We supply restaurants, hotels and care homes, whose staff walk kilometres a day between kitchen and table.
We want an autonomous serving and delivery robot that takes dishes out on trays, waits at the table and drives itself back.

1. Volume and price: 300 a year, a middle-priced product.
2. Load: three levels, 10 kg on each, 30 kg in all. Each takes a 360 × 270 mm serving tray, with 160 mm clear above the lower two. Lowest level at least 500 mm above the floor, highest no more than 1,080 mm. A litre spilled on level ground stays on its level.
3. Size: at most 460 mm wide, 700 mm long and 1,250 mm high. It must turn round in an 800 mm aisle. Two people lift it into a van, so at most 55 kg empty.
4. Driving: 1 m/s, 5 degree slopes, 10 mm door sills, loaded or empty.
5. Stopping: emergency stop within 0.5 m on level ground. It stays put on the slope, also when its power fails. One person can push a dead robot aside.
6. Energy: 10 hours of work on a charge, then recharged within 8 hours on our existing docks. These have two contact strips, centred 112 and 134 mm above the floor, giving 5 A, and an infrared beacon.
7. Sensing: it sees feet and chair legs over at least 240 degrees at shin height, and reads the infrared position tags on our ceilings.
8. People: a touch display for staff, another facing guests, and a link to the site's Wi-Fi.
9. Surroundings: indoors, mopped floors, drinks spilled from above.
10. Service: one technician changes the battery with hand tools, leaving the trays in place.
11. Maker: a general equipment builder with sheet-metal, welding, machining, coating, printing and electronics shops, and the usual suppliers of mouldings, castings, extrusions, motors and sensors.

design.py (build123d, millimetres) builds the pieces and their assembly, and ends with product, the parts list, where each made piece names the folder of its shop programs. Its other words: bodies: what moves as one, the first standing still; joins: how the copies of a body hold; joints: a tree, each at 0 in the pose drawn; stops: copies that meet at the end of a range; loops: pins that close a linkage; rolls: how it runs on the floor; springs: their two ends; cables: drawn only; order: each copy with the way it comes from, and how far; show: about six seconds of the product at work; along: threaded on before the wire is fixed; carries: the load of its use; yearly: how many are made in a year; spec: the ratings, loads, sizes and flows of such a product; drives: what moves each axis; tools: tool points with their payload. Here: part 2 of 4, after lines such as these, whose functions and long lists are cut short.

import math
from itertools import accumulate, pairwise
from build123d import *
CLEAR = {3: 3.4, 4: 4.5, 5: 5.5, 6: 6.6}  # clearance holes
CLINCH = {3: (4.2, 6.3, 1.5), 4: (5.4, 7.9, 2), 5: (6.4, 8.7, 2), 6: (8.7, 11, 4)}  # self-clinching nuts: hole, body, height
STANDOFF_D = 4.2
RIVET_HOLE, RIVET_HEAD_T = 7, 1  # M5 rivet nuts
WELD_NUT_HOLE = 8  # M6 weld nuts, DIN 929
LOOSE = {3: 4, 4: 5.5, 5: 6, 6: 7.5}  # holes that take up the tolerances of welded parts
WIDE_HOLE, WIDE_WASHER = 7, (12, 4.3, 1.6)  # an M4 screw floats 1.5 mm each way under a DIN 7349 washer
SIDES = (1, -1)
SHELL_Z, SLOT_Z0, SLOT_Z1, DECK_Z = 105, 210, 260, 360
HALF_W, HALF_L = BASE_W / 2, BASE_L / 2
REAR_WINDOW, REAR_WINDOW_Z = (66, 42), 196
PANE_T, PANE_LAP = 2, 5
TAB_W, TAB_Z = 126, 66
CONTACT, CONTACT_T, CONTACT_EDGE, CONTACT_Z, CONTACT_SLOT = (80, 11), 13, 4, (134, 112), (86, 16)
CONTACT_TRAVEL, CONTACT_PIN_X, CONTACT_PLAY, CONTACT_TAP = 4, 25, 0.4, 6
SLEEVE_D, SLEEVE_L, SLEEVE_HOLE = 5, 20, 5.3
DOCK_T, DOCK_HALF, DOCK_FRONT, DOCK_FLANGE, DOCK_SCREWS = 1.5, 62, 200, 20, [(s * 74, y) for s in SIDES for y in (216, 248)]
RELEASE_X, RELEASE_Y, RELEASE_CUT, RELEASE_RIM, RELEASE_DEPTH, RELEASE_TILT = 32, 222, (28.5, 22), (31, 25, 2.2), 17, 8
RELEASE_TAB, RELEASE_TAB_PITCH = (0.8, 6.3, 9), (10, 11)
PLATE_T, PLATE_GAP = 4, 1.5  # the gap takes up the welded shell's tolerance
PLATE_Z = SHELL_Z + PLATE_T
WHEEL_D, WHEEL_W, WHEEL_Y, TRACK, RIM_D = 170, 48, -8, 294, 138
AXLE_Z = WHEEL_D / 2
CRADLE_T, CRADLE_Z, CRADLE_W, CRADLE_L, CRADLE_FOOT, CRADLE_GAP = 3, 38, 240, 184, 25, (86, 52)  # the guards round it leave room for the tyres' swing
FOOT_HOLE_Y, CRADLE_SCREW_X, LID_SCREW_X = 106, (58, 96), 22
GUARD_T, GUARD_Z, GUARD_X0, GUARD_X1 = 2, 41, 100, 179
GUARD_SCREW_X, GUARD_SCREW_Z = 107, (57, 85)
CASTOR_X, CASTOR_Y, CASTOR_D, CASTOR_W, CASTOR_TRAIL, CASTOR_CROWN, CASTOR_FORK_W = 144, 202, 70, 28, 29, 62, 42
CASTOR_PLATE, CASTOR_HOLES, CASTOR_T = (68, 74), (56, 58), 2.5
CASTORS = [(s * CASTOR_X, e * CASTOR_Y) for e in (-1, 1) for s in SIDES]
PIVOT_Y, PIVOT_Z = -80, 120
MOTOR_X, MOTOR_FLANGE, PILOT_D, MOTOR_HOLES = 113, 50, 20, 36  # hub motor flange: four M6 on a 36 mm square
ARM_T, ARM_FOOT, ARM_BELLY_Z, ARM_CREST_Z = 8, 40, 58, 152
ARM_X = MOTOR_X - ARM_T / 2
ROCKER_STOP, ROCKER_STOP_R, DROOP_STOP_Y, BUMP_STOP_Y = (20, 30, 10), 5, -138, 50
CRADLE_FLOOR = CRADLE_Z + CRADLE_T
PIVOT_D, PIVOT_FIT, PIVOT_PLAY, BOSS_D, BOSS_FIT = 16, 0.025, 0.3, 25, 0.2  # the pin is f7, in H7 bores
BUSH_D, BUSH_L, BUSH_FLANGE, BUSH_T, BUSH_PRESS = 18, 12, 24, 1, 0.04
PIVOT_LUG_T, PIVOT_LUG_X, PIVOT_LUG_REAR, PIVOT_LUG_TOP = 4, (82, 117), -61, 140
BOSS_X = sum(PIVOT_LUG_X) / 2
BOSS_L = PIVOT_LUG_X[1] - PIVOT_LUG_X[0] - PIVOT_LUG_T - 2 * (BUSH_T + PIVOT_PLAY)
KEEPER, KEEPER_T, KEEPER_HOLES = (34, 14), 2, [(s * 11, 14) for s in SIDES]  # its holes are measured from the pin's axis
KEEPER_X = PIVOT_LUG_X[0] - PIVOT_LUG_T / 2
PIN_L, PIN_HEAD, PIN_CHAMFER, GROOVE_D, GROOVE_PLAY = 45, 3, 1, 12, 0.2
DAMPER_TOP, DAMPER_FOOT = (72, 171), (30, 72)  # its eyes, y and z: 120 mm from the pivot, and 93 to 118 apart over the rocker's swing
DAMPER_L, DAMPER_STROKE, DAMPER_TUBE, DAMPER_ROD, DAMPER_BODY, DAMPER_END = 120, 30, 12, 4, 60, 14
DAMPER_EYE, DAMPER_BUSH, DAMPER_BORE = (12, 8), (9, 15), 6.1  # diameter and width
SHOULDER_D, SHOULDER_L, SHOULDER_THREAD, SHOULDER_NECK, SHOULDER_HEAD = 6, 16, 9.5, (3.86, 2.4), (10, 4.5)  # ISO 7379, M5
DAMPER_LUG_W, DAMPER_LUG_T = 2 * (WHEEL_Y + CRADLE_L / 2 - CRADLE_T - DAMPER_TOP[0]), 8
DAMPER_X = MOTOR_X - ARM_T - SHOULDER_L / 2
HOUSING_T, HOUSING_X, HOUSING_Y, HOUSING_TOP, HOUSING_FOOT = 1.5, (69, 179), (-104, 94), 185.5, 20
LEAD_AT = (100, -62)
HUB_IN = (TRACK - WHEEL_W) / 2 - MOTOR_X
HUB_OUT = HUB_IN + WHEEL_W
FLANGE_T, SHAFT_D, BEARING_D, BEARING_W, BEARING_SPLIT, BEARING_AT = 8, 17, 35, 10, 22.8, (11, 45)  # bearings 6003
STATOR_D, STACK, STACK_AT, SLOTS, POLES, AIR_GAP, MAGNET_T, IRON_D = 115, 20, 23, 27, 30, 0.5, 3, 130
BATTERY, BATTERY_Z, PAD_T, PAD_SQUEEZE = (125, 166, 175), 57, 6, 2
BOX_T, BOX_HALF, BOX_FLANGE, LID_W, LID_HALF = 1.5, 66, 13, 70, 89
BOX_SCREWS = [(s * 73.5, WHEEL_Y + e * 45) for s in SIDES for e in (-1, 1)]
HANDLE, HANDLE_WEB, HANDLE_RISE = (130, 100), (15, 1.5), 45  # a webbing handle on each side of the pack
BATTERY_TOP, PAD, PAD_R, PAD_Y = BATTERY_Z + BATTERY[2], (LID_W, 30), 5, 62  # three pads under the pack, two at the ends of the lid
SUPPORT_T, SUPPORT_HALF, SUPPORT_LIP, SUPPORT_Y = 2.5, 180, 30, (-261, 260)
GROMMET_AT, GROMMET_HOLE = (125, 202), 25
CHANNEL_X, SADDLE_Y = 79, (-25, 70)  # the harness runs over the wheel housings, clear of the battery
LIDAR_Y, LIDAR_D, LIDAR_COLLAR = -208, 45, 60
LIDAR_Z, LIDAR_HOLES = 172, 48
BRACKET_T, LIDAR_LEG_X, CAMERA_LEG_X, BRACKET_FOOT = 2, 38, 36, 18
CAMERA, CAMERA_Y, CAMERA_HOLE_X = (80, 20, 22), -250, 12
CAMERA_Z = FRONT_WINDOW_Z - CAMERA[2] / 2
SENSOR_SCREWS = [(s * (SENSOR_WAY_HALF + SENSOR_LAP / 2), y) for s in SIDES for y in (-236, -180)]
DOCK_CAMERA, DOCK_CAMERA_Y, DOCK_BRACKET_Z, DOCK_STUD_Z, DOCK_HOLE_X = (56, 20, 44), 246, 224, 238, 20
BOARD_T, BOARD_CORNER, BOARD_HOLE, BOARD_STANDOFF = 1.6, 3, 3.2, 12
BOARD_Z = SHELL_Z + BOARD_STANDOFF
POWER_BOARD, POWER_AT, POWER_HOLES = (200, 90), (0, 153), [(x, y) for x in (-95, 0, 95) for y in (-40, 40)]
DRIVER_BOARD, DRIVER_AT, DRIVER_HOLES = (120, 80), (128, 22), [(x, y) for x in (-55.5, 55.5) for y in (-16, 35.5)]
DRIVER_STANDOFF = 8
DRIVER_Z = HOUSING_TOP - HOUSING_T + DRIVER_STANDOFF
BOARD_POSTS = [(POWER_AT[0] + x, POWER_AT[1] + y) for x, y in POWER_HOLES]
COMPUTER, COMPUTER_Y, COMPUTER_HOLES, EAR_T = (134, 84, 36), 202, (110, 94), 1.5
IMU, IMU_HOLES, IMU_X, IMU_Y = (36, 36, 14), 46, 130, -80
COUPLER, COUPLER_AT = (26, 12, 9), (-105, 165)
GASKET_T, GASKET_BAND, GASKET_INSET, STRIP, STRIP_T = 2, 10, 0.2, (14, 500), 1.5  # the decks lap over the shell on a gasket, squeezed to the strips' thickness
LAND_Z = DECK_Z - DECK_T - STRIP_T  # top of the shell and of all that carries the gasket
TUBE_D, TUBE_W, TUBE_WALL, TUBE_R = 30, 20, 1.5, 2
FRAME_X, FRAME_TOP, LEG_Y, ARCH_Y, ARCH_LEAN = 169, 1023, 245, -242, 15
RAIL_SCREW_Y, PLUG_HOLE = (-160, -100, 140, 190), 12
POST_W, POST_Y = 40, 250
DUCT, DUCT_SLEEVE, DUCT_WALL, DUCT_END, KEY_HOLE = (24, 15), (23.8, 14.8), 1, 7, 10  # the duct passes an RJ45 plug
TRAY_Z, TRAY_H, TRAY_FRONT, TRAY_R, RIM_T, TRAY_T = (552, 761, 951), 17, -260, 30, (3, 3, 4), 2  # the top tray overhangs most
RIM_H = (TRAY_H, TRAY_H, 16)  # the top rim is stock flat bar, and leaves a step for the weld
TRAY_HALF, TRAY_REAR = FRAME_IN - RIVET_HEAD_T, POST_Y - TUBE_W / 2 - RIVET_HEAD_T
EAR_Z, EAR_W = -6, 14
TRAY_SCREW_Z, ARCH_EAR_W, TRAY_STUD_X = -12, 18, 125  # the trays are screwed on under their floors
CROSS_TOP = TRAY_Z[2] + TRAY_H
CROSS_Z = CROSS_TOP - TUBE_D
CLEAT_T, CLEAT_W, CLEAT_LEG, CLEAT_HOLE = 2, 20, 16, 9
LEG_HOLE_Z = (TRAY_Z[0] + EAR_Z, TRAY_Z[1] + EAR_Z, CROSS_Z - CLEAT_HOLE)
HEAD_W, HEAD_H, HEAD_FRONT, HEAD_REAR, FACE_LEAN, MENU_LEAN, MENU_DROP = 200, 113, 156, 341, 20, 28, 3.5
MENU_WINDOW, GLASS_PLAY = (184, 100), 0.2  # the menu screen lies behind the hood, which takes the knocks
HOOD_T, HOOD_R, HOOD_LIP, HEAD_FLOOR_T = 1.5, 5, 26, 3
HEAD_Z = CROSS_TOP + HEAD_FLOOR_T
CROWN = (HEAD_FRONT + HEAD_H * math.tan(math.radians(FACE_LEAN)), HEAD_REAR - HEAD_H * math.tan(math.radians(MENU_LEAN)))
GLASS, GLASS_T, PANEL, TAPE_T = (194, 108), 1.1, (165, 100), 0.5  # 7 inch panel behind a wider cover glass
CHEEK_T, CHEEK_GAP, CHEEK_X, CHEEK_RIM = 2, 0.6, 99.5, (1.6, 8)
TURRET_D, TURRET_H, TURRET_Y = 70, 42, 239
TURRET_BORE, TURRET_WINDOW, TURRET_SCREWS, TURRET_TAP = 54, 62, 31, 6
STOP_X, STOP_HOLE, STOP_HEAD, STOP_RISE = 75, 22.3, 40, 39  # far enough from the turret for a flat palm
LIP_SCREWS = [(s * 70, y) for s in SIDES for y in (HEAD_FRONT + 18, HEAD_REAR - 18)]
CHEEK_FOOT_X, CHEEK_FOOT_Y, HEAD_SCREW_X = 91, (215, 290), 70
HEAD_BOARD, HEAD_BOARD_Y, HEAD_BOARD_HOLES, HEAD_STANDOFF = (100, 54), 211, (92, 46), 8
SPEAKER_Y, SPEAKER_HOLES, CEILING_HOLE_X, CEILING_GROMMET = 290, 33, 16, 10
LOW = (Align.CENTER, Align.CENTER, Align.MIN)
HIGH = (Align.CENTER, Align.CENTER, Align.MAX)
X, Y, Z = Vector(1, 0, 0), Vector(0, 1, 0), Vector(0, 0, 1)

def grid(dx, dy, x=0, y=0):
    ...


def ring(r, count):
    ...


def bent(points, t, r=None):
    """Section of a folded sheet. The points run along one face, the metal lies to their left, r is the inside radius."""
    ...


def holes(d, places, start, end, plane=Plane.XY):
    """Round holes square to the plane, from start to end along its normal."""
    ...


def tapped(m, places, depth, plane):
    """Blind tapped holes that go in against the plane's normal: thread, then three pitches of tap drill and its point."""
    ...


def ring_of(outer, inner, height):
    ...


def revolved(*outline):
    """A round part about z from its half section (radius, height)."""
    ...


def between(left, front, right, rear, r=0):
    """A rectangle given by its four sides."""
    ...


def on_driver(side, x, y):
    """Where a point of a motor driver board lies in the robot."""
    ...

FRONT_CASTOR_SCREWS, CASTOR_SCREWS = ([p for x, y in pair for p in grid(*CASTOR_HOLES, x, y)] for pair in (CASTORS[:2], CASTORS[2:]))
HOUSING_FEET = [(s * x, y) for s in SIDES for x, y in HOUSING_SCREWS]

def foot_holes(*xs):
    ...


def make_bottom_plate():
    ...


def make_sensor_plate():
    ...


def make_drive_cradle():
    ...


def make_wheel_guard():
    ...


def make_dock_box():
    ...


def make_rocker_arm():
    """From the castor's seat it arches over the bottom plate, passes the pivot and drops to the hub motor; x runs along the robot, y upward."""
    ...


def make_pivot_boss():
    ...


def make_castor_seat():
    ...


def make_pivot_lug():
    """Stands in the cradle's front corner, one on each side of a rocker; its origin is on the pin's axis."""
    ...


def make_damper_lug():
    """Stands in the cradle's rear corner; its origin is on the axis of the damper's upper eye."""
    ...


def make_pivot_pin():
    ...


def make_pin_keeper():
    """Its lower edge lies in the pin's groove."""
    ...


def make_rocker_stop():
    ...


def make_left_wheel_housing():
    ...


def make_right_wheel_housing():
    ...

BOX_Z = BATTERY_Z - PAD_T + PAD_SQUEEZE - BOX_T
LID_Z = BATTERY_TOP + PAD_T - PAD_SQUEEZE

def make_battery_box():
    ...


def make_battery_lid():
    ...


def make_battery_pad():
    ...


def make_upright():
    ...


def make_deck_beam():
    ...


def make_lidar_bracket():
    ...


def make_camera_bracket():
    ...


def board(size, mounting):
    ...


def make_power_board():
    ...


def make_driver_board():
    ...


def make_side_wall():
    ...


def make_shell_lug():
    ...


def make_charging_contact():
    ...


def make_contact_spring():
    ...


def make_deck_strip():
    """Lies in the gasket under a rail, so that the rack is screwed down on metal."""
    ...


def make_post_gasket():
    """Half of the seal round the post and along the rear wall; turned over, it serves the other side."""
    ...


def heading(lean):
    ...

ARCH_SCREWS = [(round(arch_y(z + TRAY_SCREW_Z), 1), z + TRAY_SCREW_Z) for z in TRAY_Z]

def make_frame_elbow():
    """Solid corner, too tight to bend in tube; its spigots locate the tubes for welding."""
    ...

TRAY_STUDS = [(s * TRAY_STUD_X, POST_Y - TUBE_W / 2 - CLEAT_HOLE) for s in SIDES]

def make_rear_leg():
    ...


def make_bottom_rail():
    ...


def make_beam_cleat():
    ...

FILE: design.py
def tray_rim(level):
    """Rim round the front and sides. The two lower ones have an ear for each arch and each rear leg."""
    t = RIM_T[level]
    with BuildPart() as rim:
        plan = [(-TRAY_HALF, TRAY_REAR), (-TRAY_HALF, TRAY_FRONT), (TRAY_HALF, TRAY_FRONT), (TRAY_HALF, TRAY_REAR)]
        extrude(Plane.XY.offset(TRAY_H) * bent(plan, t, TRAY_R - t), RIM_H[level], dir=-Z)
        if level < 2:
            y = ARCH_SCREWS[level][0]
            with BuildSketch(*[Plane.YZ.offset(s * (TRAY_HALF - t / 2)) for s in SIDES]):
                SlotCenterPoint((LEG_Y - 6.5, EAR_Z + 6.5), (LEG_Y, EAR_Z), EAR_W)
                SlotCenterPoint((y, TRAY_SCREW_Z / 2), (y, TRAY_SCREW_Z), ARCH_EAR_W)
            extrude(amount=t / 2, both=True)
            holes(LOOSE[5], [(y, TRAY_SCREW_Z), (LEG_Y, EAR_Z)], -TRAY_HALF, TRAY_HALF, Plane.YZ)
    return rim.part


def make_lower_tray_rim():
    return tray_rim(0)


def make_middle_tray_rim():
    return tray_rim(1)


def make_top_tray_rim():
    return tray_rim(2)


def make_tray_ear():
    """Welded under the top tray's rim; its origin is the screw's axis."""
    top = TRAY_H - RIM_H[2] - TRAY_SCREW_Z
    with BuildPart() as ear:
        with BuildSketch():
            SlotCenterPoint((0, top), (0, 0), ARCH_EAR_W)
            split(bisect_by=Plane.XZ.offset(-top))
        extrude(amount=RIM_T[2] / 2, both=True)
        holes(LOOSE[5], [(0, 0)], -RIM_T[2], RIM_T[2])
    return ear.part


def tray_floor(rim):
    with BuildPart() as floor:
        extrude(Plane.YZ * bent([(TRAY_FRONT + rim, 0), (TRAY_REAR, 0), (TRAY_REAR, TRAY_H)], TRAY_T), TRAY_HALF - rim, both=True)
        fillet(floor.edges().filter_by(Axis.Z).group_by(Axis.Y)[0], TRAY_R - rim)
    return floor.part


def make_tray_floor():
    return tray_floor(RIM_T[0])


def make_top_tray_floor():
    return tray_floor(RIM_T[2])


# ---------------------------------------------------------------- head
HEAD_OUTLINE = [(HEAD_REAR, 0), (CROWN[1], HEAD_H), (CROWN[0], HEAD_H), (HEAD_FRONT, 0)]


def screen_plane(front):
    """Middle of the screen on the hood's front or rear face, looking out."""
    foot, lean, way = (HEAD_FRONT, FACE_LEAN, 1) if front else (HEAD_REAR, MENU_LEAN, -1)
    up, tan = heading(way * lean), lambda angle: math.tan(math.radians(angle / 2))
    along = (HEAD_H / up.Z + HOOD_R * (tan(90 + lean) - tan(90 - lean))) / 2 - (0 if front else MENU_DROP)
    return Plane(Y * foot + up * along, X * way, (X * way).cross(up))


MENU_DEPTH = HOOD_T + TAPE_T + GLASS_T  # from the hood's face to the back of the glass


def make_head_hood():
    with BuildPart() as hood:
        section = bent([(HEAD_REAR - HOOD_LIP, 0), *HEAD_OUTLINE, (HEAD_FRONT + HOOD_LIP, 0)], HOOD_T, HOOD_R - HOOD_T)
        extrude(Plane.YZ * section, HEAD_W / 2, both=True)
        with BuildSketch(screen_plane(True)):
            Rectangle(PANEL[0] + 1, PANEL[1] + 1)
        extrude(amount=-HOOD_T, mode=Mode.SUBTRACT)
        with BuildSketch(screen_plane(False)):
            RectangleRounded(*MENU_WINDOW, 4)
        extrude(amount=-HOOD_T, mode=Mode.SUBTRACT)
        crown = Plane((0, TURRET_Y, HEAD_H))
        holes(CLEAR[3], ring(TURRET_SCREWS, 3) + [(s * CEILING_HOLE_X, 0) for s in SIDES], 0, -HOOD_T, crown)
        holes(CEILING_GROMMET, [(0, 0)], 0, -HOOD_T, crown)
        holes(STOP_HOLE, [(STOP_X, 0)], 0, -HOOD_T, crown)
        holes(CLINCH[3][0], LIP_SCREWS, 0, HOOD_T)
    return hood.part


CHEEK_SCREWS = [(s * CHEEK_FOOT_X, y) for s in SIDES for y in CHEEK_FOOT_Y]
HEAD_POSTS = grid(*HEAD_BOARD_HOLES, 0, HEAD_BOARD_Y)


def make_head_floor():
    with BuildPart() as floor:
        with BuildSketch():
            with Locations((0, (HEAD_FRONT + HEAD_REAR) / 2)):
                RectangleRounded(HEAD_W - 2, HEAD_REAR - HEAD_FRONT - 20, 3)
            with Locations((0, POST_Y)):
                SlotOverall(DUCT[0] + 2, DUCT[1] + 2, mode=Mode.SUBTRACT)
        extrude(amount=HEAD_FLOOR_T)
        holes(CLINCH[5][0], [(s * HEAD_SCREW_X, POST_Y) for s in SIDES], 0, HEAD_FLOOR_T)
        holes(CLEAR[3], LIP_SCREWS + CHEEK_SCREWS, 0, HEAD_FLOOR_T)
        holes(STANDOFF_D, HEAD_POSTS, 0, HEAD_FLOOR_T)
        holes(3, grid(SPEAKER_HOLES, SPEAKER_HOLES, 0, SPEAKER_Y), 0, HEAD_FLOOR_T)
        holes(3.5, [(x, SPEAKER_Y + y) for x, y in [(0, 0), *ring(7, 6), *ring(14, 12)]], 0, HEAD_FLOOR_T)  # sound holes
    return floor.part


def cheek(side):
    """Plastic side of the head, so that the aerial behind it can send; its outer face lies on x = 0."""
    with BuildSketch() as outline:
        Polygon(*HEAD_OUTLINE, align=None)
        fillet(outline.vertices(), HOOD_R)
        offset(amount=-HOOD_T - CHEEK_GAP)
    with BuildSketch() as rim:
        add(outline.sketch)
        add(offset(outline.sketch, -CHEEK_RIM[0], mode=Mode.PRIVATE), mode=Mode.SUBTRACT)
    inward = X * -side
    behind_glass = Pos(inward * (CHEEK_T + CHEEK_RIM[1]) / 2) * screen_plane(False).offset(-MENU_DEPTH - GLASS_PLAY).location
    with BuildPart() as part:
        extrude(Plane.YZ * outline.sketch, CHEEK_T, dir=inward)
        extrude(Plane.YZ * rim.sketch, CHEEK_RIM[1], dir=inward)
        with Locations(behind_glass):  # the rim steps back and bears the menu screen against a finger's push
            Box(CHEEK_RIM[1] - CHEEK_T, GLASS[1] + 4, CHEEK_RIM[0], align=HIGH)
            Box(CHEEK_RIM[1] - CHEEK_T, GLASS[1] + 1, MENU_DEPTH, align=LOW, mode=Mode.SUBTRACT)
        with BuildSketch(Plane.YZ):  # sill between the hood's lips
            with Locations(((HEAD_FRONT + HEAD_REAR) / 2, 0)):
                Rectangle(HEAD_REAR - HEAD_FRONT - 2 * (HOOD_LIP + CHEEK_GAP), 3, align=(Align.CENTER, Align.MIN))
        extrude(amount=CHEEK_RIM[1], dir=inward)
        with BuildSketch(Plane.YZ):  # feet
            with Locations(*[(y, 0) for y in CHEEK_FOOT_Y]):
                Rectangle(12, 9, align=(Align.CENTER, Align.MIN))
        extrude(amount=CHEEK_X - CHEEK_FOOT_X + 5, dir=inward)
        holes(4, [(side * (CHEEK_FOOT_X - CHEEK_X), y) for y in CHEEK_FOOT_Y], 0, 6.5)  # for heat-set inserts
    return part.part


def make_left_cheek():
    return cheek(1)


def make_right_cheek():
    return cheek(-1)


def make_screen_tape():
    with BuildPart() as tape:
        with BuildSketch():
            RectangleRounded(GLASS[0] - 1, GLASS[1] - 1, 3)
            RectangleRounded(MENU_WINDOW[0] + 1, MENU_WINDOW[1] + 1, 4.5, mode=Mode.SUBTRACT)
        extrude(amount=TAPE_T)
    return tape.part


def make_turret():
    with BuildPart() as turret:
        Cylinder(TURRET_D / 2, TURRET_H, align=LOW)
        chamfer(turret.edges().sort_by(Axis.Z)[-1], 0.5)
        holes(TURRET_BORE, [(0, 0)], 0, TURRET_H)
        holes(TURRET_WINDOW, [(0, 0)], TURRET_H - PANE_T, TURRET_H)
        tapped(3, ring(TURRET_SCREWS, 3), TURRET_TAP, Plane((0, 0, 0), X, -Z))
    return turret.part


def make_turret_window():
    with BuildPart() as window:
        Cylinder(TURRET_WINDOW / 2 - 0.5, PANE_T, align=LOW)
    return window.part


# ---------------------------------------------------------------- bought: hub motor (z along the axle, outward)
def make_motor_axle():
    with BuildPart() as axle:
        with BuildSketch():
            RectangleRounded(MOTOR_FLANGE, MOTOR_FLANGE, 6)
        extrude(amount=FLANGE_T)
        Cylinder(PILOT_D / 2 - 0.02, 4, align=HIGH)
        chamfer(axle.edges().sort_by(Axis.Z)[0], 0.5)
        Cylinder(BEARING_SPLIT / 2 - 0.5, BEARING_AT[0], align=LOW)
        Cylinder(SHAFT_D / 2, BEARING_AT[1] + BEARING_W, align=LOW)
        holes(11, [(0, 0)], -4, STACK_AT + 6)  # the leads come out through the axle
        holes(6, grid(MOTOR_HOLES, MOTOR_HOLES), 0, FLANGE_T)
    return axle.part


TOOTH_ROOT, TOOTH_W, SHOE = 38, 4.6, STATOR_D / 2 - 2.5


def make_motor_stator():
    with BuildPart() as stator:
        with BuildSketch(Plane.XY.offset(STACK_AT)):
            Circle(STATOR_D / 2)
            Circle(SHOE, mode=Mode.SUBTRACT)
            with PolarLocations(STATOR_D / 2, SLOTS, 180 / SLOTS):
                Rectangle(8, 2, mode=Mode.SUBTRACT)
            with PolarLocations((TOOTH_ROOT + SHOE) / 2, SLOTS):
                Rectangle(SHOE - TOOTH_ROOT + 2, TOOTH_W)
            Circle(TOOTH_ROOT)
            Circle(TOOTH_ROOT - 6, mode=Mode.SUBTRACT)
        extrude(amount=STACK)
        with Locations((0, 0, STACK_AT + STACK / 2)):  # web and hub
            Cylinder(TOOTH_ROOT - 5, 4)
            Cylinder(BEARING_SPLIT / 2 - 0.5, BEARING_AT[1] - BEARING_AT[0] - BEARING_W)
        holes(SHAFT_D, [(0, 0)], 0, HUB_OUT)
        holes(12, ring(22, 6), 0, HUB_OUT)
    return stator.part


def make_motor_windings():
    with BuildPart() as coils:
        with BuildSketch(Plane.YZ.offset(TOOTH_ROOT + 2), mode=Mode.PRIVATE) as turn:
            with Locations((0, STACK_AT + STACK / 2)):
                Rectangle(TOOTH_W + 4.2, STACK + 5)
                Rectangle(TOOTH_W, STACK, mode=Mode.SUBTRACT)
        coil = extrude(turn.sketch, SHOE - TOOTH_ROOT - 3, dir=X, mode=Mode.PRIVATE)
        with PolarLocations(0, SLOTS):
            add(coil)
        with Locations((0, 0, STACK_AT - 3)):  # star point and phase links
            add(ring_of(2 * TOOTH_ROOT + 10, 2 * TOOTH_ROOT + 5, 1.5))
    return coils.part


def make_motor_magnet_ring():
    inner = STATOR_D / 2 + AIR_GAP
    with BuildPart() as rotor:
        with BuildSketch(Plane.XY.offset(STACK_AT - 1)):
            Circle(IRON_D / 2)
            Circle(inner, mode=Mode.SUBTRACT)
            with PolarLocations(inner, POLES):
                Rectangle(2 * MAGNET_T, 1.5, mode=Mode.SUBTRACT)
        extrude(amount=STACK + 2)
    return rotor.part


def make_motor_hub():
    rim, iron, seat = RIM_D / 2, IRON_D / 2, BEARING_D / 2
    far, near = BEARING_AT[1] + BEARING_W, BEARING_AT[1]
    return revolved((0, HUB_OUT), (0, far + 1), (seat - 2, far + 1), (seat - 2, far), (seat, far), (seat, near), (seat + 4, near), (seat + 4, far - 2),
                    (iron, far - 2), (iron, HUB_IN), (rim, HUB_IN), (rim, HUB_OUT - 0.5), (iron - 2, HUB_OUT - 0.5), (iron - 4, HUB_OUT - 2.5), (seat + 10, HUB_OUT - 2.5), (seat + 6, HUB_OUT))


def make_motor_cover():
    seat, near = BEARING_D / 2, BEARING_AT[0]
    with BuildPart() as cover:
        add(revolved((seat - 3, HUB_IN), (IRON_D / 2, HUB_IN), (IRON_D / 2, HUB_IN + 6), (IRON_D / 2 - 4, HUB_IN + 6), (IRON_D / 2 - 4, HUB_IN + 3), (seat + 3.5, HUB_IN + 3),
                     (seat + 3.5, near + BEARING_W), (seat, near + BEARING_W), (seat, near), (seat - 3, near)))
        with Locations((0, 0, HUB_IN)), PolarLocations(IRON_D / 2 - 3, 6):  # its six screws
            Cylinder(2.7, 1.5, align=HIGH)
    return cover.part


def make_motor_tyre():
    with BuildPart() as tyre:
        with Locations((0, 0, HUB_IN)):
            Cylinder(WHEEL_D / 2, WHEEL_W, align=LOW)
        fillet(tyre.edges().filter_by(GeomType.CIRCLE), 14)
        holes(RIM_D, [(0, 0)], HUB_IN, HUB_OUT)
    return tyre.part


def make_motor_encoder_ring():
    return ring_of(BEARING_D + 13, BEARING_D + 7, 4)


def make_motor_sensor_board():
    """Reads the encoder ring and carries the three Hall sensors' leads."""
    with BuildPart() as sensors:
        with Locations((0, 0, STACK_AT - 6)):
            add(ring_of(2 * TOOTH_ROOT, BEARING_D + 15, BOARD_T))
            with PolarLocations(TOOTH_ROOT - 3, 3):
                Cylinder(2, 6, align=LOW)
    return sensors.part


# ---------------------------------------------------------------- bought: castor (z = 0 on the floor, the wheel trails toward +y)
CASTOR_TOP = SHELL_Z - CASTOR_T - 7.5  # top of the fork


def make_castor_plate():
    with BuildPart() as plate:
        with BuildSketch(Plane.XY.offset(SHELL_Z)):
            RectangleRounded(*CASTOR_PLATE, 7)
        extrude(amount=-CASTOR_T)
        holes(CLEAR[6], grid(*CASTOR_HOLES), 0, SHELL_Z)
        with Locations((0, 0, CASTOR_TOP + 0.1)):  # ball race
            Cone(26, 23, SHELL_Z - CASTOR_T - CASTOR_TOP - 0.1, align=LOW)
        with Locations((0, 0, CASTOR_TOP - CASTOR_T - 0.1)):  # king pin, riveted under the fork
            Cylinder(6, 6, align=LOW)
            Cylinder(10, 3, align=HIGH)
    return plate.part


def make_castor_fork():
    crown, reach, axle = CASTOR_CROWN / 2, CASTOR_TRAIL + 14, CASTOR_D / 2
    with BuildPart() as fork:
        with BuildSketch():
            Circle(crown)
            Rectangle(CASTOR_FORK_W, reach, align=(Align.CENTER, Align.MIN))
        extrude(amount=CASTOR_TOP)
        with BuildSketch():
            Circle(crown - CASTOR_T)
            Rectangle(CASTOR_FORK_W - 2 * CASTOR_T, reach, align=(Align.CENTER, Align.MIN))
        extrude(amount=CASTOR_TOP - CASTOR_T, mode=Mode.SUBTRACT)
        with BuildSketch(Plane.YZ) as side:  # the skirt sweeps down from the nose to the axle
            Polygon((-crown - 1, CASTOR_TOP + 1), (-crown - 1, 79), (16, axle - 11), (reach, axle - 11), (reach, CASTOR_TOP - 16), (reach - 16, CASTOR_TOP + 1), align=None)
            fillet(side.vertices().group_by(Axis.Y)[0], 10)
        extrude(amount=CASTOR_CROWN, both=True, mode=Mode.INTERSECT)
        holes(12.2, [(0, 0)], CASTOR_TOP - CASTOR_T, CASTOR_TOP)
        with Locations(Plane.YZ.location * Pos(CASTOR_TRAIL, axle)):  # axle bolt and nut
            Cylinder(4, CASTOR_FORK_W + 9)
        with BuildSketch(*[Plane.YZ.offset(s * (CASTOR_FORK_W / 2 + 2)) for s in SIDES]):
            with Locations((CASTOR_TRAIL, axle)):
                RegularPolygon(6, 6, major_radius=False)
        extrude(amount=2, both=True)
    return fork.part


def make_castor_wheel():
    with BuildPart() as wheel:
        Cylinder(CASTOR_D / 2, CASTOR_W)
        fillet(wheel.edges().filter_by(GeomType.CIRCLE), 11)
        for s in SIDES:
            holes(CASTOR_D - 26, [(0, 0)], s * (CASTOR_W / 2 - 2), s * CASTOR_W)
        Cylinder(11, CASTOR_FORK_W - 2 * CASTOR_T - 0.4)
        holes(8.1, [(0, 0)], -CASTOR_W, CASTOR_W)
    return wheel.part


# ---------------------------------------------------------------- bought: damper (each half has its eye on z and reaches along x)
def damper_eye():
    with BuildPart() as eye:
        for d, wide in (DAMPER_EYE, DAMPER_BUSH):
            Cylinder(d / 2, wide)
        with BuildSketch(Plane.YZ):
            Circle(DAMPER_EYE[1] / 2 - 0.5)
        extrude(amount=DAMPER_END)
        holes(DAMPER_BORE, [(0, 0)], -SHOULDER_L, SHOULDER_L)
    return eye.part


def make_damper_tube():
    with BuildPart() as body:
        with BuildSketch(Plane.YZ.offset(DAMPER_END)):
            Circle(DAMPER_TUBE / 2)
        extrude(amount=DAMPER_BODY)
        fillet(body.edges().filter_by(GeomType.CIRCLE), 1.5)
        holes(DAMPER_ROD + 0.1, [(0, 0)], DAMPER_END + 4, DAMPER_END + DAMPER_BODY, Plane.YZ)
        add(damper_eye())
    return body.part


def make_damper_rod():
    with BuildPart() as rod:
        with BuildSketch(Plane.YZ.offset(DAMPER_END)):
            Circle(DAMPER_ROD / 2)
        extrude(amount=DAMPER_L - DAMPER_STROKE - 2 * DAMPER_END - 6)
        add(damper_eye())
    return rod.part


# ---------------------------------------------------------------- bought: battery, computers, sensors, screens
def socket(at, size):
    """The mouth of a keyed socket, sunk into a unit's face."""
    with Locations(at):
        Box(*size, mode=Mode.SUBTRACT)


BATTERY_SOCKET, GAUGE_SOCKET = (-48, 62), (48, 62)


def make_battery():
    with BuildPart() as pack:
        Box(*BATTERY, align=LOW)
        fillet(pack.edges().filter_by(Axis.Z), 5)
        with Locations((*BATTERY_SOCKET, BATTERY[2])):  # XT60 socket
            Box(12, 22, 6, align=LOW)
        socket((*BATTERY_SOCKET, BATTERY[2] + 6), (8, 16, 10))
        with Locations((*GAUGE_SOCKET, BATTERY[2])):  # the gauge's CAN socket
            Box(8, 12, 6, align=LOW)
        socket((*GAUGE_SOCKET, BATTERY[2] + 6), (5, 9, 10))
    return pack.part


def make_battery_handle():
    """A loop of webbing; it folds aside as the pack passes under the lowest tray."""
    (span, high), (wide, thick) = HANDLE, HANDLE_WEB
    with BuildPart() as handle:
        with BuildSketch():
            add(between(-span / 2, -2 * high, span / 2, 0, 2 * wide))
            add(between(wide - span / 2, -2 * high, span / 2 - wide, -wide, wide), mode=Mode.SUBTRACT)
            split(bisect_by=Plane.XZ.offset(high), keep=Keep.BOTTOM)
        extrude(amount=thick / 2, both=True)
    return handle.part


def make_supply_coupler():
    with BuildPart() as coupler:
        Box(*COUPLER, align=LOW)
        for s in SIDES:
            socket((s * COUPLER[0] / 2, 0, COUPLER[2] / 2), (10, 9, 6))
    return coupler.part


def make_lidar():
    collar = SLOT_Z0 + 2 - LIDAR_Z
    with BuildPart() as lidar:
        with BuildSketch():
            RectangleRounded(LIDAR_COLLAR, LIDAR_COLLAR, 4)
        extrude(amount=collar - 6)
        Cylinder(LIDAR_COLLAR / 2, collar, align=LOW)
        Cylinder(LIDAR_D / 2, SLOT_Z1 - 1.5 - LIDAR_Z, align=LOW)
        fillet(lidar.edges().sort_by(Axis.Z)[-1], 1.5)
        holes(3, grid(LIDAR_HOLES, LIDAR_HOLES), 0, 6)
        for s in SIDES:  # network and power
            socket((s * 12, LIDAR_COLLAR / 2, 16), (12, 12, 9))
    return lidar.part


def make_depth_camera():
    with BuildPart() as camera:
        Box(*CAMERA, align=LOW)
        fillet(camera.edges().filter_by(Axis.Y), 3)
        holes(9, [(x, CAMERA[2] / 2) for x in (-26, 0, 26)], CAMERA[1] / 2 - 1.5, CAMERA[1], Plane.XZ)  # projector and two lenses
        holes(3, [(s * CAMERA_HOLE_X, 0) for s in SIDES], 0, 6)
        socket((0, CAMERA[1] / 2, CAMERA[2] / 2), (9, 10, 4))
    return camera.part


def make_dock_camera():
    with BuildPart() as camera:
        Box(*DOCK_CAMERA, align=HIGH)
        fillet(camera.edges().filter_by(Axis.Y), 3)
        with Locations((0, DOCK_CAMERA[1] / 2, REAR_WINDOW_Z - DOCK_BRACKET_Z)):
            Cylinder(7, 8, rotation=(90, 0, 0))
        holes(3, [(s * DOCK_HOLE_X, 0) for s in SIDES], 0, -6)
        socket((0, -DOCK_CAMERA[1] / 2, -DOCK_CAMERA[2] / 2), (12, 10, 5))
    return camera.part


COMPUTER_PORTS, PORT_Z = (-24, -8, 8, 24), 18


def make_navigation_computer():
    wide, deep, high = COMPUTER
    with BuildPart() as computer:
        Box(*COMPUTER, align=LOW)
        Box(wide, deep + 20, EAR_T, align=LOW)
        with Locations((0, 0, high)), GridLocations(8, 0, 16, 1):  # cooling fins
            Box(5, deep, 8, align=HIGH, mode=Mode.SUBTRACT)
        holes(CLEAR[3], grid(*COMPUTER_HOLES), 0, EAR_T)
        for s in SIDES:
            for y in COMPUTER_PORTS:
                socket((s * wide / 2, y, PORT_Z), (16, 12, 8))
        for x in (-30, 0, 30):  # service ports behind the hatch
            socket((x, deep / 2, PORT_Z), (14, 16, 7))
    return computer.part


def make_inertial_sensor():
    with BuildPart() as sensor:
        Box(*IMU, align=LOW)
        with BuildSketch():
            SlotCenterToCenter(IMU_HOLES, 10, rotation=90)
        extrude(amount=EAR_T)
        holes(CLEAR[3], [(0, e * IMU_HOLES / 2) for e in SIDES], 0, EAR_T)
        socket((0, IMU[1] / 2, IMU[2] / 2), (10, 10, 5))
    return sensor.part


HEAD_SOCKETS, HEAD_SOCKET_H = {"supply": (-30, 18), "network": (30, 18), "face": (-28, -6), "camera": (28, -6), "menu": (42, 6), "speaker": (-42, 6), "aerial": (-26, -19)}, 7


def make_head_computer():
    with BuildPart() as computer:
        add(board(HEAD_BOARD, grid(*HEAD_BOARD_HOLES)))
        with Locations((0, 0, BOARD_T)):
            Box(30, 22, 9, align=LOW)  # heat sink
            with Locations((0, 0, 9)), GridLocations(5, 0, 5, 1):
                Box(3, 22, 6, align=HIGH, mode=Mode.SUBTRACT)
            with Locations(*HEAD_SOCKETS.values()):
                Box(12, 9, HEAD_SOCKET_H, align=LOW)
        for x, y in HEAD_SOCKETS.values():
            socket((x, y, BOARD_T + HEAD_SOCKET_H), (10, 7, 8))
    return computer.part


SCREEN_DEPTH = 10


def make_screen():
    with BuildPart() as screen:
        with BuildSketch():
            RectangleRounded(*GLASS, 4)
        extrude(amount=GLASS_T)
        Box(*PANEL, 5.5, align=HIGH)
        Box(70, 40, SCREEN_DEPTH, align=HIGH)  # display and touch board
        socket((0, 0, -SCREEN_DEPTH), (16, 6, 6))
    return screen.part


def make_ceiling_camera():
    with BuildPart() as camera:
        with Locations(*[(s * CEILING_HOLE_X, 0) for s in SIDES]):
            Cylinder(3.5, 12, align=LOW)
        with Locations((0, 0, 12)):
            Cylinder(24, 6, align=LOW)
            Cylinder(8, 24, align=LOW)  # lens
            with PolarLocations(18, 10):  # infrared lamps
                Cylinder(2.5, 14, align=LOW)
        holes(3, [(s * CEILING_HOLE_X, 0) for s in SIDES], 0, 6)
        socket((0, 0, 12), (8, 4, 6))
    return camera.part


def make_loudspeaker():
    with BuildPart() as speaker:
        with BuildSketch():
            RectangleRounded(40, 40, 3)
        extrude(amount=2)
        with Locations((0, 0, 2)):
            Cone(18, 12, 8, align=LOW)
        with Locations((0, 0, 10)):
            Cylinder(15, 10, align=LOW)
        Cone(16.5, 6, 6, align=LOW, mode=Mode.SUBTRACT)
        holes(CLEAR[3], grid(SPEAKER_HOLES, SPEAKER_HOLES), 0, 2)
        with Locations(*[(-17, e * 3, 6) for e in SIDES]):  # solder tags
            Box(6, 3, 0.6)
    return speaker.part


def make_aerial():
    with BuildPart() as aerial:
        Box(50, 14, 0.8, align=LOW)
    return aerial.part


# ---------------------------------------------------------------- bought: panel fittings (the panel's outer face is z = 0)
def make_stop_body():
    with BuildPart() as body:
        Cylinder(14.75, 11, align=LOW)
        fillet(body.edges().sort_by(Axis.Z)[-1], 1.2)
        Cylinder(11, 13, align=HIGH)
        holes(18.3, [(0, 0)], 5, 11)
    return body.part


def make_stop_head():
    with BuildPart() as head:
        with Locations((0, 0, STOP_RISE)):
            Cylinder(STOP_HEAD / 2, 19, align=HIGH)
        fillet(head.edges().sort_by(Axis.Z)[-1], 9.5)
        fillet(head.edges().sort_by(Axis.Z)[0], 1.5)
        with Locations((0, 0, 10.2)):
            Cylinder(9, 20, align=LOW)
        with BuildSketch(Plane.XY.offset(STOP_RISE)):  # grips for the release twist
            for angle in (0, 120, 240):
                SlotArc(CenterArc((0, 0), 4, angle, 60), 1.4)
        extrude(amount=-0.7, mode=Mode.SUBTRACT)
    return head.part


def make_stop_contacts():
    with BuildPart() as contacts:
        with Locations((0, 0, -13)):
            Box(29.5, 29.5, 6, align=HIGH)
        with Locations((0, 0, -19)), GridLocations(10, 0, 2, 1):
            Box(9.7, 38, 28, align=HIGH)
        holes(6.5, grid(10, 28), -47, -44)  # terminal screws
        with Locations(*[(x, y, -39) for x, y in grid(10, 38)]):  # wire entries
            Box(4.5, 12, 4.5, mode=Mode.SUBTRACT)
    return contacts.part

def make_ring_nut(outer, bore, height, z=0):
    with BuildPart() as nut:
        with Locations((0, 0, z)):
            add(ring_of(outer, bore, height))
        holes(outer / 10, ring(outer / 2, 12), z, z + height)
    return nut.part


def make_hexagon_nut(flats, bore, height, z=0):
    with BuildPart() as nut:
        with BuildSketch(Plane.XY.offset(z)):
            RegularPolygon(flats / 2, 6, major_radius=False)
            Circle(bore / 2, mode=Mode.SUBTRACT)
        extrude(amount=height)
    return nut.part


def make_power_button_body():
    with BuildPart() as body:
        add(revolved((0, -30), (8.5, -30), (8.5, -16), (9.5, -16), (9.5, 0), (11, 0), (11, 1.2), (10.2, 2), (7.35, 2), (7.35, -3.1), (0, -3.1)))
        with Locations(*[(x, 0, -30) for x in (-4.75, 0, 4.75)]):
            Box(0.5, 2.8, 7, align=HIGH)
    return body.part


def make_power_button():
    return revolved((0, -0.5), (7.25, -0.5), (7.25, 2), (7, 2.3), (0, 2.3))


def make_charging_socket():
    with BuildPart() as body:
        add(revolved((0, -14), (6, -14), (6, 0), (6.9, 0), (6.9, 1.5), (6.4, 2), (3.15, 2), (3.15, -8), (1.22, -8), (1.22, 1), (0, 1)))
        with Locations(*[(0, y, -14) for y in (-4, 0, 4)]):
            Box(2.2, 0.4, 4.5, align=HIGH)
    return body.part


RELEASE_AXLE = RELEASE_RIM[2] / 2


def make_release_housing():
    long, wide = RELEASE_CUT
    end = long / 2 - 0.2
    with BuildPart() as housing:
        with BuildSketch():
            RectangleRounded(*RELEASE_RIM[:2], 1)
        extrude(amount=RELEASE_RIM[2])
        Box(long - 0.3, wide - 0.3, RELEASE_DEPTH, align=HIGH)
        with BuildSketch(Plane.XZ):  # snap wedges
            Polygon((end, -0.8), (end + 0.75, -3.4), (end, -11), align=None)
            mirror(about=Plane.YZ)
        extrude(amount=5, both=True)
        with Locations((0, 0, -5.6)):  # well for the rocker
            Box(long - 2.3, wide - 1.7, RELEASE_DEPTH, align=LOW, mode=Mode.SUBTRACT)
        holes(1.3, [(0, RELEASE_AXLE)], 0.4 - wide / 2, wide / 2 - 0.4, Plane.XZ)
        with Locations(*[(x, y, -RELEASE_DEPTH) for x, y in grid(*RELEASE_TAB_PITCH, RELEASE_TAB_PITCH[0] / 2)]):
            Box(*RELEASE_TAB, align=HIGH)
    return housing.part


def make_release_rocker():
    """Switched on, so that the relay can brake."""
    r, top = RELEASE_CUT[0] / 2 - 1.3, RELEASE_AXLE + 0.3
    tip = top + r * math.tan(math.radians(RELEASE_TILT))
    with BuildPart() as rocker:
        with BuildSketch(Plane.XZ.rotated((0, RELEASE_TILT, 0))):
            Circle(r)
            Polygon((0, top), (-r, tip), (-r, -2), (r, -2), (r, tip), align=None, mode=Mode.INTERSECT)
        extrude(amount=RELEASE_CUT[1] / 2 - 1, both=True)
        Cylinder(0.6, RELEASE_CUT[1] - 0.9, rotation=(90, 0, 0))
    return rocker.part


def make_ultrasonic_sensor():
    return revolved((0, -22), (9, -22), (9, 0), (11, 0), (11, 1), (10, 2), (7.5, 2), (7.5, -1.5), (6.5, -1.5), (6.5, 0.5), (0, 0.5))


# ---------------------------------------------------------------- bought: fastenings
def make_button_screw(m, length):
    head, high = {3: (5.7, 1.65), 4: (7.6, 2.2), 5: (9.5, 2.75), 6: (10.5, 3.3)}[m]
    with BuildPart() as screw:
        with BuildSketch(Plane.XZ):
            with BuildLine():
                Polyline((0.38 * m, high), (0, high), (0, -length), (0.38 * m, -length), (m / 2, 0.12 * m - length), (m / 2, 0), (head / 2, 0), (head / 2, 0.15 * high))
                RadiusArc((head / 2, 0.15 * high), (0.38 * m, high), -0.65 * head)
            make_face()
        revolve(axis=Axis.Z)
        with BuildSketch(Plane.XY.offset(high)):
            RegularPolygon({3: 2, 4: 2.5, 5: 3, 6: 4}[m] / 2, 6, major_radius=False)
        extrude(amount=-0.6 * high, mode=Mode.SUBTRACT)
    return screw.part


def make_cap_screw(m, length):
    head, key = {3: (5.5, 2.5), 5: (8.5, 4), 6: (10, 5)}[m]
    with BuildPart() as screw:
        add(revolved((0, -length), (0.4 * m, -length), (m / 2, 0.1 * m - length), (m / 2, 0), (head / 2, 0), (head / 2, 0.9 * m), (head / 2 - 0.1 * m, m), (0, m)))
        with BuildSketch(Plane.XY.offset(m)):
            RegularPolygon(key / 2, 6, major_radius=False)
        extrude(amount=-0.55 * m, mode=Mode.SUBTRACT)
    return screw.part


def make_shoulder_screw():
    (neck, relief), (head, high) = SHOULDER_NECK, SHOULDER_HEAD
    top = SHOULDER_L + high
    with BuildPart() as screw:
        add(revolved((0, -SHOULDER_THREAD), (2, -SHOULDER_THREAD), (2.5, 0.5 - SHOULDER_THREAD), (2.5, -relief), (neck / 2, -relief), (neck / 2, 0), (SHOULDER_D / 2, 0),
                     (SHOULDER_D / 2, SHOULDER_L), (head / 2, SHOULDER_L), (head / 2, top - 0.4), (head / 2 - 0.4, top), (0, top)))
        with BuildSketch(Plane.XY.offset(top)):
            RegularPolygon(1.5, 6, major_radius=False)
        extrude(amount=-2.4, mode=Mode.SUBTRACT)
    return screw.part


def make_clinch_nut(m):
    shank, body, high = CLINCH[m]
    return revolved((m / 2, -0.9), (shank / 2, -0.9), (shank / 2, 0), (body / 2, 0), (body / 2, high), (m / 2, high))


def make_rivet_nut():
    """Setting folds its neck to a collar behind the tube's wall; it is drawn unset"""
    with BuildPart() as nut:
        add(revolved((2.8, RIVET_HEAD_T), (2.8, -6.4), (2.5, -6.4), (2.5, -11.9), (3.05, -11.9), (3.45, -11.5), (3.45, 0), (5, 0), (5, RIVET_HEAD_T)))
        with Locations((0, 0, -0.6)), PolarLocations(3.45, 24):  # knurl
            Box(0.3, 0.4, 11.3, align=HIGH, mode=Mode.SUBTRACT)
    return nut.part


def make_weld_nut():
    with BuildPart() as nut:
        add(make_hexagon_nut(10, 6, 5))
        with Locations((0, 0, -0.75)):  # pilot
            add(ring_of(WELD_NUT_HOLE - 0.1, 6, 0.75))
    return nut.part


def make_weld_stud(length):
    return revolved((0, 0), (2.75, 0), (2.75, 1), (2, 1), (2, length), (0, length))


def make_flange_nut():
    with BuildPart() as nut:
        add(make_hexagon_nut(7, 4, 4.6))
        add(ring_of(10, 4, 0.9))
    return nut.part


def make_bush():
    low, seat = BUSH_T - BUSH_L, (BUSH_D + BUSH_PRESS) / 2
    return revolved((PIVOT_D / 2, low), (seat - 0.2, low), (seat, low + 0.6), (seat, 0), (BUSH_FLANGE / 2, 0), (BUSH_FLANGE / 2, BUSH_T),
                    (PIVOT_D / 2 + 0.6, BUSH_T), (PIVOT_D / 2, BUSH_T - 0.6))


def make_duct_sleeve():
    """Round sleeving, pressed oval by the slots; it leads the head's two cables and the stop button's wires, with their plugs, through the post."""
    with BuildPart() as sleeve:
        with BuildSketch():
            SlotOverall(*DUCT_SLEEVE)
            SlotOverall(*[size - 2 * DUCT_WALL for size in DUCT_SLEEVE], mode=Mode.SUBTRACT)
        extrude(amount=CROSS_TOP - LAND_Z + 2 * DUCT_END)
    return sleeve.part


def make_grommet(hole, bore, panel):
    """Push-in type: a wide flange above, a coned lip below."""
    flange, lip, thick = hole / 2 + hole / 10 + 0.5, hole / 2 + hole / 20, min(panel, 2)
    return revolved((bore / 2, thick), (bore / 2, -panel - thick), (hole / 2 - 0.5, -panel - thick), (lip, -panel), (hole / 2, -panel), (hole / 2, 0), (flange, 0), (flange, thick))


def make_camera_grommet():
    bore, outer, flange = 7, 14, 2
    with BuildPart() as grommet:
        with Locations((0, 0, flange / 2), (0, 0, -HOOD_T - flange / 2)):
            Cylinder(outer / 2, flange)
        fillet(grommet.edges(), 0.4 * flange)
        Cylinder(CEILING_GROMMET / 2, HOOD_T, align=HIGH)
        holes(bore, [(0, 0)], flange, -HOOD_T - flange)
        fillet(grommet.edges().filter_by(GeomType.CIRCLE).filter_by(lambda e: abs(e.radius - bore / 2) < 0.01), 0.2 * flange)
    return grommet.part


def make_hole_plug():
    r = PLUG_HOLE / 2
    with BuildPart() as plug:
        add(revolved((0, 0.6), (0, -0.4), (r - 1, -0.4), (r - 1, -6), (r - 0.4, -6), (r + 0.3, -TUBE_WALL - 0.6), (r - 0.05, -TUBE_WALL), (r - 0.05, 0), (r + 1, 0), (r + 0.6, 0.6)))
        with Locations((0, 0, -0.6)), PolarLocations(0, 2, angular_range=180):  # four springy fingers
            Box(2 * PLUG_HOLE, 2, 6, align=HIGH, mode=Mode.SUBTRACT)
    return plug.part


def make_cable_saddle():
    with BuildPart() as saddle:
        Box(13, 13, 1.5, align=LOW)
        with BuildSketch(Plane.XZ):
            with Locations((0, 18)):
                RectangleRounded(16.4, 34, 3)
                RectangleRounded(14, 31.6, 1.8, mode=Mode.SUBTRACT)
            with Locations((0, 34)):  # the cables snap in here
                Rectangle(1, 4, mode=Mode.SUBTRACT)
        extrude(amount=2.5, both=True)
    return saddle.part


TERMINAL_T = 0.5


def make_ring_terminal():
    with BuildPart() as terminal:
        with BuildSketch():
            Circle(3.5)
            Rectangle(9, 4, align=(Align.MAX, Align.CENTER))
            Circle(1.6, mode=Mode.SUBTRACT)
        extrude(amount=TERMINAL_T)
        with Locations((-11, 0, 2)):
            Cylinder(2, 8, rotation=(0, 90, 0))
    return terminal.part


# ---------------------------------------------------------------- assembly
def at(x, y, z, way=Z, along=None):
    """A place whose z axis points the given way."""
    return Plane((x, y, z), along or (Y if abs(way.X) > 0.9 else X), way).location


def rear(x, z, y=HALF_L):
    return at(x, y, z, Y, -X)


def motor_at(side):
    return at(side * MOTOR_X, WHEEL_Y, AXLE_Z, X * side)


def turned(side):
    return Rot(0, 0, 90 - 90 * side)


def upright_at(x, y, z):
    """A place for a plate that stands along the robot."""
    return at(x, y, z, X, Y)


def release_at(side):
    return at(side * RELEASE_X, RELEASE_Y, TAB_Z, -Z, -Y)


DAMPER_WAY, DAMPER_OUT = (Vector(0, *DAMPER_FOOT) - Vector(0, *DAMPER_TOP)).normalized(), DAMPER_L - math.dist(DAMPER_TOP, DAMPER_FOOT)
STOP_PLACE = Pos(STOP_X, TURRET_Y, HEAD_Z + HEAD_H)
DRIVER_POSTS = [on_driver(s, *hole) for s in SIDES for hole in DRIVER_HOLES]
DECK_STANDOFF = SUPPORT_T + STRIP_T  # the rear deck is screwed down on these, not on its gasket
HEAD = Pos(0, 0, HEAD_Z)
HEAD_BOARD_Z = CROSS_TOP + HEAD_STANDOFF
CONTACT_SCREWS = [(s * CONTACT_PIN_X, z) for z in CONTACT_Z for s in SIDES]
TRAY_SCREWS = [[(s, y, z) for s in SIDES for y, z in (ARCH_SCREWS[k], (LEG_Y, LEG_HOLE_Z[k]))] for k in range(3)]

if __name__ == "__main__":
    m3_short, m3, m3_long, m4_short, m4, m4_long, m5 = (make_button_screw(*size) for size in ((3, 5), (3, 6), (3, 8), (4, 6), (4, 8), (4, 10), (5, 16)))
    m6, m6_middle, m6_long = (make_button_screw(6, length) for length in (10, 12, 16))
    motor_screw, head_screw, contact_screw = make_cap_screw(6, 16), make_cap_screw(5, 8), make_cap_screw(3, 25)
    clinch3, clinch4, clinch5, clinch6 = (make_clinch_nut(m) for m in CLINCH)
    rivet_nut, flange_nut, plug, bush, terminal = make_rivet_nut(), make_flange_nut(), make_hole_plug(), make_bush(), make_ring_terminal()
    standoff, head_standoff, insert = ring_of(STANDOFF_D, 3, BOARD_STANDOFF), ring_of(STANDOFF_D, 3, HEAD_STANDOFF), revolved((1.5, 0), (1.5, -5), (2, -5), (2, 0))
    long_stud, short_stud, sleeve, washer = make_weld_stud(30), make_weld_stud(8), ring_of(SLEEVE_D, 3.2, SLEEVE_L), ring_of(7, 3.2, TERMINAL_T)
    inner_ring, outer_ring = ring_of(BEARING_SPLIT, SHAFT_D, BEARING_W), ring_of(BEARING_D, BEARING_SPLIT + 0.2, BEARING_W)
    guard, arm, boss, seat, pivot_lug = make_wheel_guard(), make_rocker_arm(), make_pivot_boss(), make_castor_seat(), make_pivot_lug()
    pin, keeper, rocker_stop, handle, wide_washer = make_pivot_pin(), make_pin_keeper(), make_rocker_stop(), make_battery_handle(), ring_of(*WIDE_WASHER)
    driver_standoff, deck_standoff = ring_of(STANDOFF_D, 3, DRIVER_STANDOFF), ring_of(STANDOFF_D, 3, DECK_STANDOFF)
    damper_lug, damper_tube, damper_rod, shoulder_screw = make_damper_lug(), make_damper_tube(), make_damper_rod(), make_shoulder_screw()
    release_housing, release_rocker = make_release_housing(), make_release_rocker()
    pad, upright, beam = make_battery_pad(), make_upright(), make_deck_beam()
    axle, stator, windings, magnets, hub = make_motor_axle(), make_motor_stator(), make_motor_windings(), make_motor_magnet_ring(), make_motor_hub()
    cover, tyre, encoder, sensors = make_motor_cover(), make_motor_tyre(), make_motor_encoder_ring(), make_motor_sensor_board()
    castor_plate, castor_fork, castor_wheel, driver = make_castor_plate(), make_castor_fork(), make_castor_wheel(), make_driver_board()
    side_wall, lug, contact, contact_spring = make_side_wall(), make_shell_lug(), make_charging_contact(), make_contact_spring()
    sonar, sonar_nut, grommet = make_ultrasonic_sensor(), make_ring_nut(24, 18, 5), make_grommet(GROMMET_HOLE, 19, SUPPORT_T)
    lead_grommet, weld_nut, strip, post_gasket = make_grommet(GROMMET_HOLE, 19, HOUSING_T), make_weld_nut(), make_deck_strip(), make_post_gasket()
    elbow, leg, rail, cleat, floor = make_frame_elbow(), make_rear_leg(), make_bottom_rail(), make_beam_cleat(), make_tray_floor()
    screen, tape, saddle, ear = make_screen(), make_screen_tape(), make_cable_saddle(), make_tray_ear()
    leg_cleats = [Pos(s * TRAY_HALF, LEG_Y, CROSS_Z) * turned(s) for s in SIDES]
    tray_cleats = [at(x, y + CLEAT_HOLE, TRAY_Z[2], Y, Z) for x, y in TRAY_STUDS]
    castors = [Pos(x, y) * turned(1 if y < 0 else -1) for x, y in CASTORS]

    assembly = Compound(children=[
        Pos(0, 0, SHELL_Z) * make_bottom_plate(),  # Bottom plate-1
        *[Pos(x, y, PLATE_Z) * weld_nut for x, y in CASTOR_SCREWS],  # Castor nut
        *[Pos(x, y, SHELL_Z) * standoff for x, y in BOARD_POSTS],  # Board standoff
        Pos(0, WHEEL_Y, CRADLE_Z) * make_drive_cradle(),  # Drive cradle-1
        *[upright_at(s * x, PIVOT_Y, PIVOT_Z) * pivot_lug for s in SIDES for x in PIVOT_LUG_X],  # Pivot lug
        *[upright_at(s * (DAMPER_X - (SHOULDER_L + DAMPER_LUG_T) / 2), *DAMPER_TOP) * damper_lug for s in SIDES],  # Damper lug
        *[at(x, WHEEL_Y + y, SHELL_Z - CRADLE_T, -Z) * clinch6 for x, y in foot_holes(LID_SCREW_X, *CRADLE_SCREW_X)],  # Cradle clinch nut
        *[Pos(x, WHEEL_Y + y, PLATE_Z) * m6_middle for x, y in foot_holes(*CRADLE_SCREW_X)],  # Cradle screw
        *[Pos(0, WHEEL_Y, GUARD_Z) * turned(s) * guard for s in SIDES],  # Wheel guard
        *[at(s * GUARD_SCREW_X, WHEEL_Y + e * (CRADLE_L / 2 - CRADLE_T), z, Y * -e) * clinch4 for e in (-1, 1) for s in SIDES for z in GUARD_SCREW_Z],  # Guard clinch nut
        *[at(s * GUARD_SCREW_X, WHEEL_Y + e * (CRADLE_L / 2 + GUARD_T), z, Y * e) * m4 for e in (-1, 1) for s in SIDES for z in GUARD_SCREW_Z],  # Guard screw
        Pos(0, 0, TAB_Z) * make_dock_box(),  # Dock box-1
        *[at(x, y, SHELL_Z - DOCK_T, -Z) * m4 for x, y in DOCK_SCREWS],  # Dock box screw
        *[release_at(s) * release_housing for s in SIDES],  # Brake release switch
        *[release_at(s) * Pos(0, 0, RELEASE_AXLE) * release_rocker for s in SIDES],  # Brake release key
        *[place * castor_plate for place in castors],  # Castor plate
        *[place * castor_fork for place in castors],  # Castor fork
        *[place * at(0, CASTOR_TRAIL, CASTOR_D / 2, X) * castor_wheel for place in castors],  # Castor wheel
        *[at(x, y, SHELL_Z - CASTOR_T, -Z) * m6_middle for x, y in CASTOR_SCREWS],  # Castor screw
        *[at(x, y, SHELL_Z - CASTOR_T, -Z) * m6 for x, y in FRONT_CASTOR_SCREWS],  # Front castor screw
        *[upright_at(s * ARM_X, 0, 0) * arm for s in SIDES],  # Rocker arm
        *[upright_at(s * BOSS_X, PIVOT_Y, PIVOT_Z) * boss for s in SIDES],  # Pivot boss
        *[Pos(s * CASTOR_X, -CASTOR_Y, SHELL_Z) * turned(s) * seat for s in SIDES],  # Castor seat
        *[at(s * BOSS_X + e * BOSS_L / 2, PIVOT_Y, PIVOT_Z, X * e) * bush for s in SIDES for e in SIDES],  # Pivot bush
        *[at(s * (KEEPER_X - KEEPER_T - PIN_HEAD), PIVOT_Y, PIVOT_Z, X * s) * pin for s in SIDES],  # Pivot pin
        *[upright_at(s * (KEEPER_X - KEEPER_T / 2), PIVOT_Y, PIVOT_Z) * keeper for s in SIDES],  # Pin keeper
        *[at(s * (KEEPER_X - KEEPER_T), PIVOT_Y + y, PIVOT_Z + z, X * -s) * m4_short for s in SIDES for y, z in KEEPER_HOLES],  # Keeper screw
        *[Pos(s * ARM_X, y, z) * rocker_stop for y, z in ((DROOP_STOP_Y, PLATE_Z), (BUMP_STOP_Y, CRADLE_FLOOR)) for s in SIDES],  # Rocker stop
        *[at(s * DAMPER_X, *DAMPER_TOP, X, DAMPER_WAY) * damper_tube for s in SIDES],  # Damper tube
        *[at(s * DAMPER_X, *DAMPER_FOOT, X, -DAMPER_WAY) * damper_rod for s in SIDES],  # Damper rod
        *[at(s * (DAMPER_X + e * SHOULDER_L / 2), *eye, X * -s * e) * shoulder_screw for e, eye in ((1, DAMPER_FOOT), (-1, DAMPER_TOP)) for s in SIDES],  # Damper screw
        *[motor_at(s) * axle for s in SIDES],  # Hub motor axle
        *[motor_at(s) * stator for s in SIDES],  # Hub motor stator
        *[motor_at(s) * windings for s in SIDES],  # Hub motor windings
        *[motor_at(s) * sensors for s in SIDES],  # Hub motor encoder board
        *[motor_at(s) * Pos(0, 0, z) * inner_ring for s in SIDES for z in BEARING_AT],  # Hub bearing inner ring
        *[motor_at(s) * Pos(0, 0, z) * outer_ring for s in SIDES for z in BEARING_AT],  # Hub bearing outer ring
        *[motor_at(s) * magnets for s in SIDES],  # Hub motor rotor
        *[motor_at(s) * hub for s in SIDES],  # Hub motor rim
        *[motor_at(s) * cover for s in SIDES],  # Hub motor cover
        *[motor_at(s) * Pos(0, 0, STACK_AT - 7) * encoder for s in SIDES],  # Hub motor encoder ring
        *[motor_at(s) * tyre for s in SIDES],  # Drive tyre
        *[at(s * (MOTOR_X - ARM_T), y, z, X * -s) * motor_screw for s in SIDES for y, z in grid(MOTOR_HOLES, MOTOR_HOLES, WHEEL_Y, AXLE_Z)],  # Motor screw
        Pos(0, 0, PLATE_Z) * make_left_wheel_housing(),  # Left wheel housing-1
        Pos(0, 0, PLATE_Z) * make_right_wheel_housing(),  # Right wheel housing-1
        *[Pos(x, y, PLATE_Z + HOUSING_T) * clinch4 for x, y in HOUSING_FEET],  # Housing clinch nut
        *[at(x, y, SHELL_Z, -Z) * m4 for x, y in HOUSING_FEET],  # Housing screw
        *[Pos(s * LEAD_AT[0], LEAD_AT[1], HOUSING_TOP) * lead_grommet for s in SIDES],  # Lead grommet
        *[Pos(x, y, DRIVER_Z - DRIVER_STANDOFF) * driver_standoff for x, y in DRIVER_POSTS],  # Driver standoff
        Pos(0, WHEEL_Y, BOX_Z) * make_battery_box(),  # Battery box-1
        *[Pos(x, y, PLATE_Z + BOX_T) * m4 for x, y in BOX_SCREWS],  # Battery box screw
        *[Pos(s * CHANNEL_X, y, HOUSING_TOP) * saddle for s in SIDES for y in SADDLE_Y],  # Cable saddle
        *[Pos(0, WHEEL_Y + k * PAD_Y, z) * pad for z, rows in ((BOX_Z + BOX_T, (-1, 0, 1)), (LID_Z - PAD_T, (-1, 1))) for k in rows],  # Battery pad
        Pos(0, WHEEL_Y, BATTERY_Z) * make_battery(),  # Battery-1
        *[upright_at(s * (BATTERY[0] + HANDLE_WEB[1]) / 2, WHEEL_Y, BATTERY_TOP + HANDLE_RISE) * handle for s in SIDES],  # Battery handle
        Pos(0, WHEEL_Y, PLATE_Z) * make_battery_lid(),  # Battery lid-1
        *[Pos(x, WHEEL_Y + y, PLATE_Z + BOX_T) * m6_long for x, y in foot_holes(LID_SCREW_X)],  # Battery lid screw
        Pos(*POWER_AT, BOARD_Z) * make_power_board(),  # Power board-1
        *[Pos(*on_driver(s, 0, 0), DRIVER_Z) * Rot(0, 0, 90 * s) * driver for s in SIDES],  # Motor driver board
        *[Pos(x, y, DRIVER_Z + BOARD_T) * m3 for x, y in DRIVER_POSTS],  # Driver screw
        *[Pos(x, y, BOARD_Z + BOARD_T) * m3 for x, y in BOARD_POSTS],  # Board screw
        Pos(0, 0, SHELL_Z - PLATE_T) * make_sensor_plate(),  # Sensor plate-1
        *[at(x, y, SHELL_Z - PLATE_T, -Z) * m4 for x, y in SENSOR_SCREWS],  # Sensor plate screw
        Pos(0, LIDAR_Y, SHELL_Z) * make_lidar_bracket(),  # Lidar bracket-1
        Pos(0, LIDAR_Y, LIDAR_Z) * make_lidar(),  # Lidar-1
        *[at(x, y, LIDAR_Z - BRACKET_T, -Z) * m3 for x, y in grid(LIDAR_HOLES, LIDAR_HOLES, 0, LIDAR_Y)],  # Lidar screw
        Pos(0, CAMERA_Y, SHELL_Z) * make_camera_bracket(),  # Camera bracket-1
        Pos(0, CAMERA_Y, CAMERA_Z) * make_depth_camera(),  # Depth camera-1
        *[at(s * CAMERA_HOLE_X, CAMERA_Y, CAMERA_Z - BRACKET_T, -Z) * m3 for s in SIDES],  # Camera screw
